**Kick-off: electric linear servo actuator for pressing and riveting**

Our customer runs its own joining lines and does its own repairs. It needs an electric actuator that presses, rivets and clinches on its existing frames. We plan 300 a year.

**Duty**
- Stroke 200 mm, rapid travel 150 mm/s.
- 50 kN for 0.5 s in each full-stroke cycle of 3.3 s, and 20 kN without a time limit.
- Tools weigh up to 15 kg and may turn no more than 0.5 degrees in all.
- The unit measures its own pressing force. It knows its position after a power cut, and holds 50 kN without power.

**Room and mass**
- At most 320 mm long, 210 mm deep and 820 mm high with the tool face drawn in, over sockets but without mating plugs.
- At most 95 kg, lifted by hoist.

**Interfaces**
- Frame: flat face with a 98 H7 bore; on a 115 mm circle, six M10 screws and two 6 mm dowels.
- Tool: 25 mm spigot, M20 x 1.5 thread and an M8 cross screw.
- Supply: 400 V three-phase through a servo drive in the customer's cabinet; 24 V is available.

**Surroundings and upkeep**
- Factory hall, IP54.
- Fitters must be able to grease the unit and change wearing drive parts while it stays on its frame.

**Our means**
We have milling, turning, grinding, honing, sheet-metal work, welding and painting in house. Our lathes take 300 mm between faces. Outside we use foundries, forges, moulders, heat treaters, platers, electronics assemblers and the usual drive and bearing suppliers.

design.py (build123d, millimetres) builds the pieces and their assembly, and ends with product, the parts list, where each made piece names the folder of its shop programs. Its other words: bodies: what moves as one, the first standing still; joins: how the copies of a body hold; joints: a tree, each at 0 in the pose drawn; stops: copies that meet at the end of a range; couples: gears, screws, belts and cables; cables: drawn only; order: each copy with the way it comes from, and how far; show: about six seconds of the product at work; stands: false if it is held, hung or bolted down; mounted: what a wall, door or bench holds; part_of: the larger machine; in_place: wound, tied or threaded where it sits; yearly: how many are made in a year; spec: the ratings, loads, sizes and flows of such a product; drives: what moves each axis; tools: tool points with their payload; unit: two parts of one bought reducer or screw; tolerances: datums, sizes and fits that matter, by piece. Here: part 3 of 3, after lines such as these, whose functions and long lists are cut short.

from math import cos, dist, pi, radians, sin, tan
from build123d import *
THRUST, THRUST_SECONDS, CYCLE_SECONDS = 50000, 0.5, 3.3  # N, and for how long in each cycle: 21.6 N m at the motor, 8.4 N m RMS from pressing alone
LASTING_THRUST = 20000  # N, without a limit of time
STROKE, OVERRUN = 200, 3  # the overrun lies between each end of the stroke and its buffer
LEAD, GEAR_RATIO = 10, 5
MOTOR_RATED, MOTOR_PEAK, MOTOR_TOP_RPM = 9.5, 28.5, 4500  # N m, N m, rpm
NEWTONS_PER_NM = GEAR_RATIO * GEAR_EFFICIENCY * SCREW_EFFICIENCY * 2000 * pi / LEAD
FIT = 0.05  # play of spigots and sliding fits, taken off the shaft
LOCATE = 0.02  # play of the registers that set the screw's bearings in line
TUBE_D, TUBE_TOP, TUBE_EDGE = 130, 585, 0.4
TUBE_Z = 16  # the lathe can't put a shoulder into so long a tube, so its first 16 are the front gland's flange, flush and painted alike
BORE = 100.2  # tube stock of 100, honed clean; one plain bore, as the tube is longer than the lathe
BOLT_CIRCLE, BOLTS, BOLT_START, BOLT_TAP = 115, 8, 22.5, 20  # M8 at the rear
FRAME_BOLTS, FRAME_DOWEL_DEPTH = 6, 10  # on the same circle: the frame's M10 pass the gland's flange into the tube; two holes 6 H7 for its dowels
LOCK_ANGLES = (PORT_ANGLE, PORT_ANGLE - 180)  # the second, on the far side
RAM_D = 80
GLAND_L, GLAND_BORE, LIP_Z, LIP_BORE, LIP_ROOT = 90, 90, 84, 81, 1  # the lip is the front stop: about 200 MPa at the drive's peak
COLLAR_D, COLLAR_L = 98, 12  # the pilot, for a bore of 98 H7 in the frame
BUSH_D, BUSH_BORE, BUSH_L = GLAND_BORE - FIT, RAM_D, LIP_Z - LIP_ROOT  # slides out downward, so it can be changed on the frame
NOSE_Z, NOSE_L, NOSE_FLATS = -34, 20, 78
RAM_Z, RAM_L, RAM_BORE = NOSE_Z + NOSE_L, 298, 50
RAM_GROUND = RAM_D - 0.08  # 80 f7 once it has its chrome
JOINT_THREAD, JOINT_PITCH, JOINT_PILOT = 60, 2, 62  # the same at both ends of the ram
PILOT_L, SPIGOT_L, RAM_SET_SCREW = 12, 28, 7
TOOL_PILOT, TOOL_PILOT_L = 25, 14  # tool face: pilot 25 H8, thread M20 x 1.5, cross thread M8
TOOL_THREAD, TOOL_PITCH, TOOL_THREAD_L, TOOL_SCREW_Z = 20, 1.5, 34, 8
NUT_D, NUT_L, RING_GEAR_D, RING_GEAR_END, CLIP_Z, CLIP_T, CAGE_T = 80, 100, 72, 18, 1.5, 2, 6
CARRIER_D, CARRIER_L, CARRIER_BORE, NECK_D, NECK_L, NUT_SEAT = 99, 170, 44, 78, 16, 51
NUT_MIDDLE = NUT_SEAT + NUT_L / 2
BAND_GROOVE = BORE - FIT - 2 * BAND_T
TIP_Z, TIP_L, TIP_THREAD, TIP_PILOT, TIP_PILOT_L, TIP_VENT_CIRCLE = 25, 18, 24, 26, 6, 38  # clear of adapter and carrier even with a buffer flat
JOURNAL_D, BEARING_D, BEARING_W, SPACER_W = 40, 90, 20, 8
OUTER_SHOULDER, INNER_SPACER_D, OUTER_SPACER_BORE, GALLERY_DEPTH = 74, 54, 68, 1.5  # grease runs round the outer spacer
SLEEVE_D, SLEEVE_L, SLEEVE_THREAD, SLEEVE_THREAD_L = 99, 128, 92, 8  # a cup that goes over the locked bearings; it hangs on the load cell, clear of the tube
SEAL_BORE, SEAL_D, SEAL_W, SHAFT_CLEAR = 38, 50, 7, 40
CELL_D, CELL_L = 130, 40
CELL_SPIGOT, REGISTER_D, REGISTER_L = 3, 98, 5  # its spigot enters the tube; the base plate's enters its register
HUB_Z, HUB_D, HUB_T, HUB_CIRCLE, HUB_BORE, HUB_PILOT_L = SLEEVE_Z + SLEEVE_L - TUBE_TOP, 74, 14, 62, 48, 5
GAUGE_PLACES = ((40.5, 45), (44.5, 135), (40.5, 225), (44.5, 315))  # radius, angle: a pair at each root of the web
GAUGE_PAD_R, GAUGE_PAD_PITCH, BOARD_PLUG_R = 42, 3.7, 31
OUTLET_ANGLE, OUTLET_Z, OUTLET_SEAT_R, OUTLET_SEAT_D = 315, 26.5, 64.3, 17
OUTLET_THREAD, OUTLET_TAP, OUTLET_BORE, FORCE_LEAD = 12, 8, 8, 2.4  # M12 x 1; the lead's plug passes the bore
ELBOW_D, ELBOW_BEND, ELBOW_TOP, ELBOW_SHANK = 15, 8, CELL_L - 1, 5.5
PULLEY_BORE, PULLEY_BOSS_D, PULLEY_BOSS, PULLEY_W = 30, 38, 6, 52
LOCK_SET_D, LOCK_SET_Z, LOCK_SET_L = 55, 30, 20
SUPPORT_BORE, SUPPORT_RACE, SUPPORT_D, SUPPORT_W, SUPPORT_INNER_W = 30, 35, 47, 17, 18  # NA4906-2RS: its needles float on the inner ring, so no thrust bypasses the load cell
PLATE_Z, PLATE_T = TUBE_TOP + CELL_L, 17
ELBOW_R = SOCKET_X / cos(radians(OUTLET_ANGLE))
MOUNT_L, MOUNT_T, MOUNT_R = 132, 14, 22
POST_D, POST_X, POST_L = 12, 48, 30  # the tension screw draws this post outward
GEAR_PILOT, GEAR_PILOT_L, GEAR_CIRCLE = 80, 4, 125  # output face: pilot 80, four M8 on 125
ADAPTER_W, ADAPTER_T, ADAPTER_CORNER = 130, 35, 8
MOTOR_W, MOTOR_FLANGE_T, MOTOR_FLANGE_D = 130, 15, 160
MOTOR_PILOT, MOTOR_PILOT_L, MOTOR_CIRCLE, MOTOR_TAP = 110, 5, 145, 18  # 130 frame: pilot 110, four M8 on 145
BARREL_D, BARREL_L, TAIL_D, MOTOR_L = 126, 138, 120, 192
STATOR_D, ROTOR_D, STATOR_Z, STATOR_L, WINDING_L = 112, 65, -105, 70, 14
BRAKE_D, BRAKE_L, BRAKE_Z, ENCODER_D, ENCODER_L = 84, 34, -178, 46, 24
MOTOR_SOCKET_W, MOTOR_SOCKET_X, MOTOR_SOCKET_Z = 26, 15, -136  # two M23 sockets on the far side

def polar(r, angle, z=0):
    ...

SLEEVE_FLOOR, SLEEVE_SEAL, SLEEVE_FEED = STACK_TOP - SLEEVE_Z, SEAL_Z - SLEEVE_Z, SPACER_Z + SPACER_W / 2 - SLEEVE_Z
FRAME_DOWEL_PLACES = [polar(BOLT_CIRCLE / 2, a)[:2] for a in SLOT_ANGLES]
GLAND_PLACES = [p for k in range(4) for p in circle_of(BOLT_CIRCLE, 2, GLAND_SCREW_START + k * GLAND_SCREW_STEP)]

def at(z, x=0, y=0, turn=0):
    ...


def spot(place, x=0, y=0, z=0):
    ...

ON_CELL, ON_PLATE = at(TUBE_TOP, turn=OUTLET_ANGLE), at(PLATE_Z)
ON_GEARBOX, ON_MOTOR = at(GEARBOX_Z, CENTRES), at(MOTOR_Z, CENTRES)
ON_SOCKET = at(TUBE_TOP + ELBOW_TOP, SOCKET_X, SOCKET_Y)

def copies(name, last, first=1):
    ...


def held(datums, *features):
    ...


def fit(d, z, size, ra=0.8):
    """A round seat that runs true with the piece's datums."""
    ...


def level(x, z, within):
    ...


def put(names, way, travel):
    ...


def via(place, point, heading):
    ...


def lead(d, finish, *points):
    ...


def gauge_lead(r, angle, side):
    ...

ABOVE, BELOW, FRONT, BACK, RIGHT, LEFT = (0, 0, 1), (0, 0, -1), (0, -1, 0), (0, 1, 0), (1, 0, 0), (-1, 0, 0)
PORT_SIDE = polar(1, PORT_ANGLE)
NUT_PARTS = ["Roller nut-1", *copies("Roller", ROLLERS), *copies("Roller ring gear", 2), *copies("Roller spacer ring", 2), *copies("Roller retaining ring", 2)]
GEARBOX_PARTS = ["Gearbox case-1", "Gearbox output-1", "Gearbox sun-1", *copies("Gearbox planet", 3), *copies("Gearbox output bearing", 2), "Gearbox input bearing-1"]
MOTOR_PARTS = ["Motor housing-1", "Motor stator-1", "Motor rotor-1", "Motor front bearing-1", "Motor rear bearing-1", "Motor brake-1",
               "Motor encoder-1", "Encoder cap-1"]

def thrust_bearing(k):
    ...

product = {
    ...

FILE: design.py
    "stops": [
        {"joint": "ram", "at": -OVERRUN, "between": ["Nut carrier-1", "Buffer-2"]},
        {"joint": "ram", "at": STROKE + OVERRUN, "between": ["Nut carrier-1", "Buffer-1"]},
    ],
    "couples": [
        {"follows": "screw", "drive": "ram", "ratio": 360 / LEAD, "between": ["Screw shaft-1", "Roller-1"], "unit": True},
        {"follows": "output", "drive": "screw", "between": ["Pulley-2", "Pulley-1"], "belt": "Toothed belt-1"},
        {"follows": "rotor", "drive": "output", "ratio": GEAR_RATIO, "between": ["Gearbox sun-1", "Gearbox planet-1"], "unit": True},
    ],
    # "rated" is what the motor gives without end. THRUST is a short-time rating: the drive's I2t guard allows it for THRUST_SECONDS in each CYCLE_SECONDS.
    "drives": [{"joint": "ram", "by": ["Motor stator-1", "Motor rotor-1"], "rated": round(MOTOR_RATED * NEWTONS_PER_NM, -2),
                "peak": round(MOTOR_PEAK * NEWTONS_PER_NM, -2), "speed": MOTOR_TOP_RPM / 60 / GEAR_RATIO * LEAD, "brake": True}],
    "tools": [{"on": "Tool adapter-1", "at": spot(at(NOSE_Z)), "payload_kg": 15}],
    # Supplies; drive, force amplifier, safety relay and 24 V unit stand in the cabinet, and their cables end at the three sockets.
    #   400 V three-phase from the servo drive, 6.5 A rated, 20 A peak: power socket (30 A) > stator; its earth pin is wired to the motor's housing.
    #   24 V, 0.8 A from the drive's brake output: power socket > brake. Without it the brake holds.
    #   5 V, 0.2 A from the drive's feedback input: encoder socket > absolute encoder, and the winding's thermal protector, which trips the drive.
    #   10 V, 28 mA from the force amplifier: force socket > bridge board > four gauges; the signal comes back the same way.
    #   Stop button and guard switches act on the drive's two torque-off inputs and drop the brake; after a stop or a power cut the safety relay waits for its reset.
    "cables": [
        lead(4, "orange rubber",  # three phases as one lead
             via(ON_MOTOR, (-MOTOR_SOCKET_X, 42, STATOR_Z - WINDING_L), BELOW), via(ON_MOTOR, (-MOTOR_SOCKET_X, 56, MOTOR_SOCKET_Z + 2), BACK),
             via(ON_MOTOR, (-MOTOR_SOCKET_X, 76, MOTOR_SOCKET_Z + 2), BACK)),
        lead(2.5, "green and yellow rubber",  # protective earth, from the socket's earth pin to the motor's own earth screw
             via(ON_MOTOR, (-MOTOR_SOCKET_X - 4, 78, MOTOR_SOCKET_Z - 1), FRONT), via(ON_MOTOR, (-MOTOR_SOCKET_X - 4, 30, MOTOR_SOCKET_Z - 1), FRONT)),
        lead(1.2, "white rubber",  # thermal protector, two cores
             via(ON_MOTOR, (MOTOR_SOCKET_X, 42, STATOR_Z - WINDING_L), BELOW), via(ON_MOTOR, (MOTOR_SOCKET_X, 54, MOTOR_SOCKET_Z + 4), BACK),
             via(ON_MOTOR, (MOTOR_SOCKET_X, 76, MOTOR_SOCKET_Z + 4), BACK)),
        lead(2, "black rubber",  # brake, two cores
             via(ON_MOTOR, (-MOTOR_SOCKET_X, 39.3, MOTOR_SOCKET_Z - 27), BACK), via(ON_MOTOR, (-MOTOR_SOCKET_X, 47, MOTOR_SOCKET_Z - 19), ABOVE),
             via(ON_MOTOR, (-MOTOR_SOCKET_X, 47, MOTOR_SOCKET_Z - 11), ABOVE), via(ON_MOTOR, (-MOTOR_SOCKET_X, 55, MOTOR_SOCKET_Z - 3), BACK),
             via(ON_MOTOR, (-MOTOR_SOCKET_X, 76, MOTOR_SOCKET_Z - 3), BACK)),
        lead(2.4, "grey rubber",  # encoder, screened pairs
             via(ON_MOTOR, (MOTOR_SOCKET_X, 14, -MOTOR_L), ABOVE), via(ON_MOTOR, (MOTOR_SOCKET_X, 23, BRAKE_Z - 5), BACK),
             via(ON_MOTOR, (MOTOR_SOCKET_X, 38, BRAKE_Z - 5), BACK), via(ON_MOTOR, (MOTOR_SOCKET_X, 47, BRAKE_Z + 4), ABOVE),
             via(ON_MOTOR, (MOTOR_SOCKET_X, 47, MOTOR_SOCKET_Z - 9), ABOVE), via(ON_MOTOR, (MOTOR_SOCKET_X, 56, MOTOR_SOCKET_Z), BACK),
             via(ON_MOTOR, (MOTOR_SOCKET_X, 76, MOTOR_SOCKET_Z), BACK)),
        lead(FORCE_LEAD, "black rubber",  # the force socket's own lead, four screened cores; its keyed plug goes through elbow and rim to the board
             via(ON_CELL, (BOARD_PLUG_R + 3, 0, OUTLET_Z), RIGHT), via(ON_CELL, (ELBOW_R - ELBOW_BEND, 0, OUTLET_Z), RIGHT),
             via(ON_CELL, (ELBOW_R, 0, OUTLET_Z + ELBOW_BEND), ABOVE), via(ON_SOCKET, (0, 0, ELBOW_SHANK + 1), ABOVE)),
        *[gauge_lead(r, angle, side) for r, angle in GAUGE_PLACES for side in (-1, 1)],
    ],
    "order": [
        {"group": "gland", "steps": [
            {"put": ["Front gland-1"]},
            put("Buffer-1", ABOVE, 10)]},
        {"group": "cap", "steps": [{"put": ["Bearing cap-1"]}, put("Buffer-2", BELOW, 10)]},
        {"group": "sleeve", "steps": [{"put": ["Bearing sleeve-1"]}, put("Shaft seal-1", BELOW, 125), put("Dowel-1", ABOVE, 15)]},
        {"group": "load cell", "steps": [  # is calibrated with its own socket before it goes in
            {"put": ["Load cell body-1"]},
            put(copies("Strain gauge", 4), ABOVE, 40),
            put("Bridge board-1", ABOVE, 30),
            put(copies("Board screw, thread lock", 4), ABOVE, 35),
            put("Cable elbow-1", polar(1, OUTLET_ANGLE), 15),
            put("Force socket-1", ABOVE, 15)]},  # its lead turns freely until it is plugged in
        {"group": "spindle", "steps": [
            {"put": ["Screw shaft-1", *NUT_PARTS]},
            put("Nut carrier-1", BELOW, 440),
            put("Nut key-1", RIGHT, 20),
            put("Nut clamp ring-1", ABOVE, 270),
            {"put": ["Guide band-1"], "in_place": "opened"},
            put("Guide key-1", BACK, 15),
            put(copies("Key screw, thread lock", 2), BACK, 25),
            put("Guide key-2", FRONT, 15),
            put(copies("Key screw, thread lock", 4, 3), FRONT, 25),
            put("Tip bush-1", BELOW, 25),
            put("Ram-1", BELOW, 270),
            put("Ram set screw, thread lock-1", RIGHT, 15),
            put("Ram set screw, thread lock-2", LEFT, 15),
            put("Tool adapter-1", BELOW, 40),
            put("@cap", ABOVE, 245),
            thrust_bearing(1), thrust_bearing(2), thrust_bearing(3),
            put(["Inner spacer-1", "Outer spacer-1"], ABOVE, 170),
            thrust_bearing(4),
            put("Locknut-1", ABOVE, 140),  # is set and locked in the open
            put("@sleeve", ABOVE, 235),
            put("@load cell", ABOVE, 120),
            put(copies("Hub screw", BOLTS), ABOVE, 50)]},
        *[{"group": f"pulley {k}", "steps": [
            {"put": [f"Pulley-{k}"]},
            put(f"Pulley flange-{2 * k - 1}", BELOW, 10),
            put(copies("Flange screw, thread lock", 8 * k - 4, 8 * k - 7), BELOW, 15)]} for k in (1, 2)],
        {"group": "plate", "steps": [
            {"put": ["Base plate-1"]},
            put(["Support bearing inner-1", "Support bearing outer-1"], BELOW, 25),
            put("Circlip-1", BELOW, 10),
            put("Dowel-3", BELOW, 15)]},
        {"group": "gearbox", "steps": [{"put": ["Mounting plate-1"]}, put(GEARBOX_PARTS, BELOW, 90), put(copies("Gearbox screw", 4), BELOW, 25)]},
        {"group": "housing", "steps": [{"put": ["Housing wall-1"]}, put("Housing lid-1", ABOVE, 10)]},
        {"put": ["Tube-1"]},
        put("Dowel-2", ABOVE, 15),
        put("@gland", BELOW, 90),  # with sealant on the tube's face
        put(copies("Gland screw", len(GLAND_PLACES)), BELOW, 30),
        put("Guide bush-1", BELOW, 90),
        put("Scraper-1", BELOW, 10),
        put("Bush set screw, thread lock-1", PORT_SIDE, 25),
        put("Bush set screw, thread lock-2", polar(1, LOCK_ANGLES[1]), 25),
        put(["Grease nipple-1", "Breather-1", *copies("Port plug", 2)], PORT_SIDE, 20),
        put("@spindle", ABOVE, 625),  # hangs from its eye bolt until the load cell's rim seats on the tube
        put("@plate", ABOVE, 80),
        put(copies("Tube screw", BOLTS), ABOVE, 80),
        put("@gearbox", BELOW, 90),
        put(copies("Plate washer", 4), BELOW, 5),
        put(copies("Plate screw", 4), BELOW, 35),
        put("Tension post-1", ABOVE, 35),
        put("Tension screw, thread lock-1", RIGHT, 30),
        put("@pulley 1", ABOVE, 60),
        put("@pulley 2", ABOVE, 60),
        put(copies("Locking assembly", 2), ABOVE, 35),
        put("Toothed belt-1", ABOVE, 60),  # goes on slack and is tensioned; the plate screws are tightened now, before adapter and motor stand under them
        put(["Pulley flange-2", "Pulley flange-4"], ABOVE, 10),
        put([*copies("Flange screw, thread lock", 8, 5), *copies("Flange screw, thread lock", 16, 13)], ABOVE, 15),
        put("Motor adapter-1", BELOW, 35),
        put(copies("Adapter screw", 4), BELOW, 45),
        put(MOTOR_PARTS, BELOW, 50),
        put(copies("Motor screw", 4), BELOW, 35),
        put(["Power socket-1", "Encoder socket-1"], BACK, 15),  # the motor comes with these fitted and wired

        put("Clamp screw-1", BACK, 80),  # comes loose in the gearbox's hub and is only tightened here
        put("Access plug-1", BACK, 15),
        put(copies("Lifting hole plug", 2), ABOVE, 15),
        put("Housing gasket-1", ABOVE, 70),
        put("@housing", ABOVE, 90),
        put(copies("Housing screw, thread lock", 2), FRONT, 15),
        put(copies("Housing screw, thread lock", 4, 3), BACK, 15),
    ],
    "show": [
        {"move": {"ram": STROKE - 20}, "seconds": 2.7},
        {"move": {"ram": STROKE}, "seconds": 0.8, "steady": True},
        {"move": {"ram": STROKE}, "seconds": 0.2},
        {"move": {"ram": 0}, "seconds": 2.9},
    ],
    "tolerances": {
        "Tube": held([(0, BOLT_CIRCLE / 2, TUBE_Z), (0, 0, TUBE_TOP / 2)], fit(BORE, TUBE_TOP / 2, "H6", 0.4), level(BOLT_CIRCLE / 2, TUBE_TOP, 0.03)),
        "Front gland": held([(0, BOLT_CIRCLE / 2, TUBE_Z), ((BORE - FIT) / 2, 0, 50)], fit(BORE - FIT, 50, "h7"), fit(GLAND_BORE, 50, "H7"),
                            level(GLAND_BORE / 2 + 2, 0, 0.03), *({"at": [*p, FRAME_DOWEL_DEPTH / 2], "size": "H7", "position": 0.05} for p in FRAME_DOWEL_PLACES)),
        "Guide bush": held([(COLLAR_D / 2 - 1, 0, 0), (BUSH_D / 2, 0, 45)], fit(COLLAR_D, -COLLAR_L / 2, "h6"),
                           *(fit(BUSH_D, z, "h6") for z in (10, 45)), *(fit(BUSH_BORE, z, "H7", 0.4) for z in (10, 45, 65))),
        "Ram": held([(RAM_D / 2 - 3, 0, RAM_L), (RAM_GROUND / 2, 0, RAM_L / 2)], fit(RAM_GROUND, RAM_L / 2, "h7", 0.2), fit(RAM_BORE, RAM_L / 2, "H7", 0.4),
                    fit(JOINT_PILOT, PILOT_L / 2, "H7"), fit(-JOINT_PILOT, RAM_L - 2, "H7")),
        "Tool adapter": held([(RAM_D / 2 - 4, 0, NOSE_L), ((JOINT_PILOT - FIT) / 2, 0, NOSE_L + PILOT_L / 2)], fit(JOINT_PILOT - FIT, NOSE_L + PILOT_L / 2, "h7"),
                             fit(TOOL_PILOT, TOOL_PILOT_L / 2, "H8")),
        "Nut carrier": held([(NUT_D / 2 - 5, 0, NUT_SEAT), (-NUT_D / 2, 0, NUT_SEAT + 20)], fit(-NUT_D, NUT_SEAT + 20, "H7"), fit(JOINT_PILOT - FIT, -PILOT_L / 2, "h7"),
                            fit(-BAND_GROOVE, NUT_MIDDLE, "h8")),
        "Tip bush": held([(TIP_PILOT / 2 + 2, 0, TIP_L), (TIP_PILOT / 2, 0, TIP_L - 3)], fit(TIP_PILOT, TIP_L - 3, "H7"), fit(RAM_BORE - 2 * FIT, TIP_L / 2, "h7")),
        "Bearing sleeve": held([(BEARING_D / 2 - 4, 0, SLEEVE_FLOOR), (BEARING_D / 2, 0, 40)], fit(BEARING_D, 40, "H6"), fit(SEAL_D, SLEEVE_SEAL + SEAL_W / 2, "H8"),
                               fit(HUB_BORE - LOCATE, SLEEVE_L + 2, "h7"), level(HUB_CIRCLE / 2, SLEEVE_L, 0.03)),
        "Inner spacer": held([(JOURNAL_D / 2 + 3, 0, 0), (0, 0, SPACER_W / 2)], fit(JOURNAL_D + FIT, SPACER_W / 2, "H8"), level(JOURNAL_D / 2 + 3, SPACER_W, 0.005)),
        "Outer spacer": held([(OUTER_SHOULDER / 2 + 3, 0, 0), (BEARING_D / 2 - FIT, 0, 1)], fit(BEARING_D - 2 * FIT, 1, "h8"), level(OUTER_SHOULDER / 2 + 3, SPACER_W, 0.005)),
        "Load cell body": held([(CELL_D / 2 - 2, 0, 0), ((BORE - FIT) / 2, 0, -1)], fit(BORE - FIT, -1, "h6"), fit(REGISTER_D, CELL_L - 2, "H6"),
                               fit(HUB_BORE, HUB_Z + 3, "H7"), level(CELL_D / 2 - 2, CELL_L, 0.03), level(HUB_CIRCLE / 2, HUB_Z, 0.03)),
        "Base plate": held([(-BOLT_CIRCLE / 2, 0, 0), ((REGISTER_D - LOCATE) / 2, 0, -2)], fit(REGISTER_D - LOCATE, -2, "h7"), fit(SUPPORT_D, PLATE_T / 2, "H7")),
        "Mounting plate": held([(-MOUNT_L / 2 + 4, 0, 0), (GEAR_PILOT / 2, 0, 4)], fit(GEAR_PILOT, 4, "H7"), {"at": [POST_X, 0, MOUNT_T / 2], "size": "H7"}),
        "Tension post": held([(0, 0, 0), ((POST_D - FIT) / 2, 0, MOUNT_T / 2)], fit(POST_D - FIT, MOUNT_T / 2, "h9")),
        "Pulley": held([(PULLEY_BORE / 2 + 2, 0, 0), (0, 0, LOCK_SET_Z / 2)], fit(PULLEY_BORE + FIT, LOCK_SET_Z / 2, "H7"), fit(LOCK_SET_D, LOCK_SET_Z + 10, "H8")),
        "Motor adapter": held([(-MOTOR_W / 2 + 4, 0, 0), (MOTOR_PILOT / 2, 0, 3)], fit(MOTOR_PILOT, 3, "H8"), fit(GEAR_PILOT, ADAPTER_T - 3, "H7")),
    },
    "stands": False,
    "mounted": ["Tube-1"],
    "part_of": "servo press or riveting frame",
    "spec": {
        "grams": 75000,
        "volts": 400, "watts": 3000, "ip": 54,
        "work": [  # what it pushes without end, against the motor's rated torque; and the short press stroke, against its overload torque
            {"drive": "ram", "by": "motor", "out": "ram", "travel": STROKE, "newtons": LASTING_THRUST, "rated": round(MOTOR_RATED * NEWTONS_PER_NM, -2)},
            {"drive": "ram", "by": "motor", "out": "ram", "travel": STROKE, "newtons": THRUST, "rated": round(MOTOR_PEAK * NEWTONS_PER_NM, -2)}],
        "mates": [["Tool adapter-1", f"M{TOOL_THREAD}x{TOOL_PITCH}"], ["Tube-1", f"PCD {BOLT_CIRCLE}"], ["Front gland-1", f"PCD {BOLT_CIRCLE}"],
                  ["Motor adapter-1", f"PCD {MOTOR_CIRCLE}"]],
        "loads": [{"on": "Tool adapter-1", "newtons": THRUST, "way": ABOVE, "at": spot(at(NOSE_Z))}],
    },
}
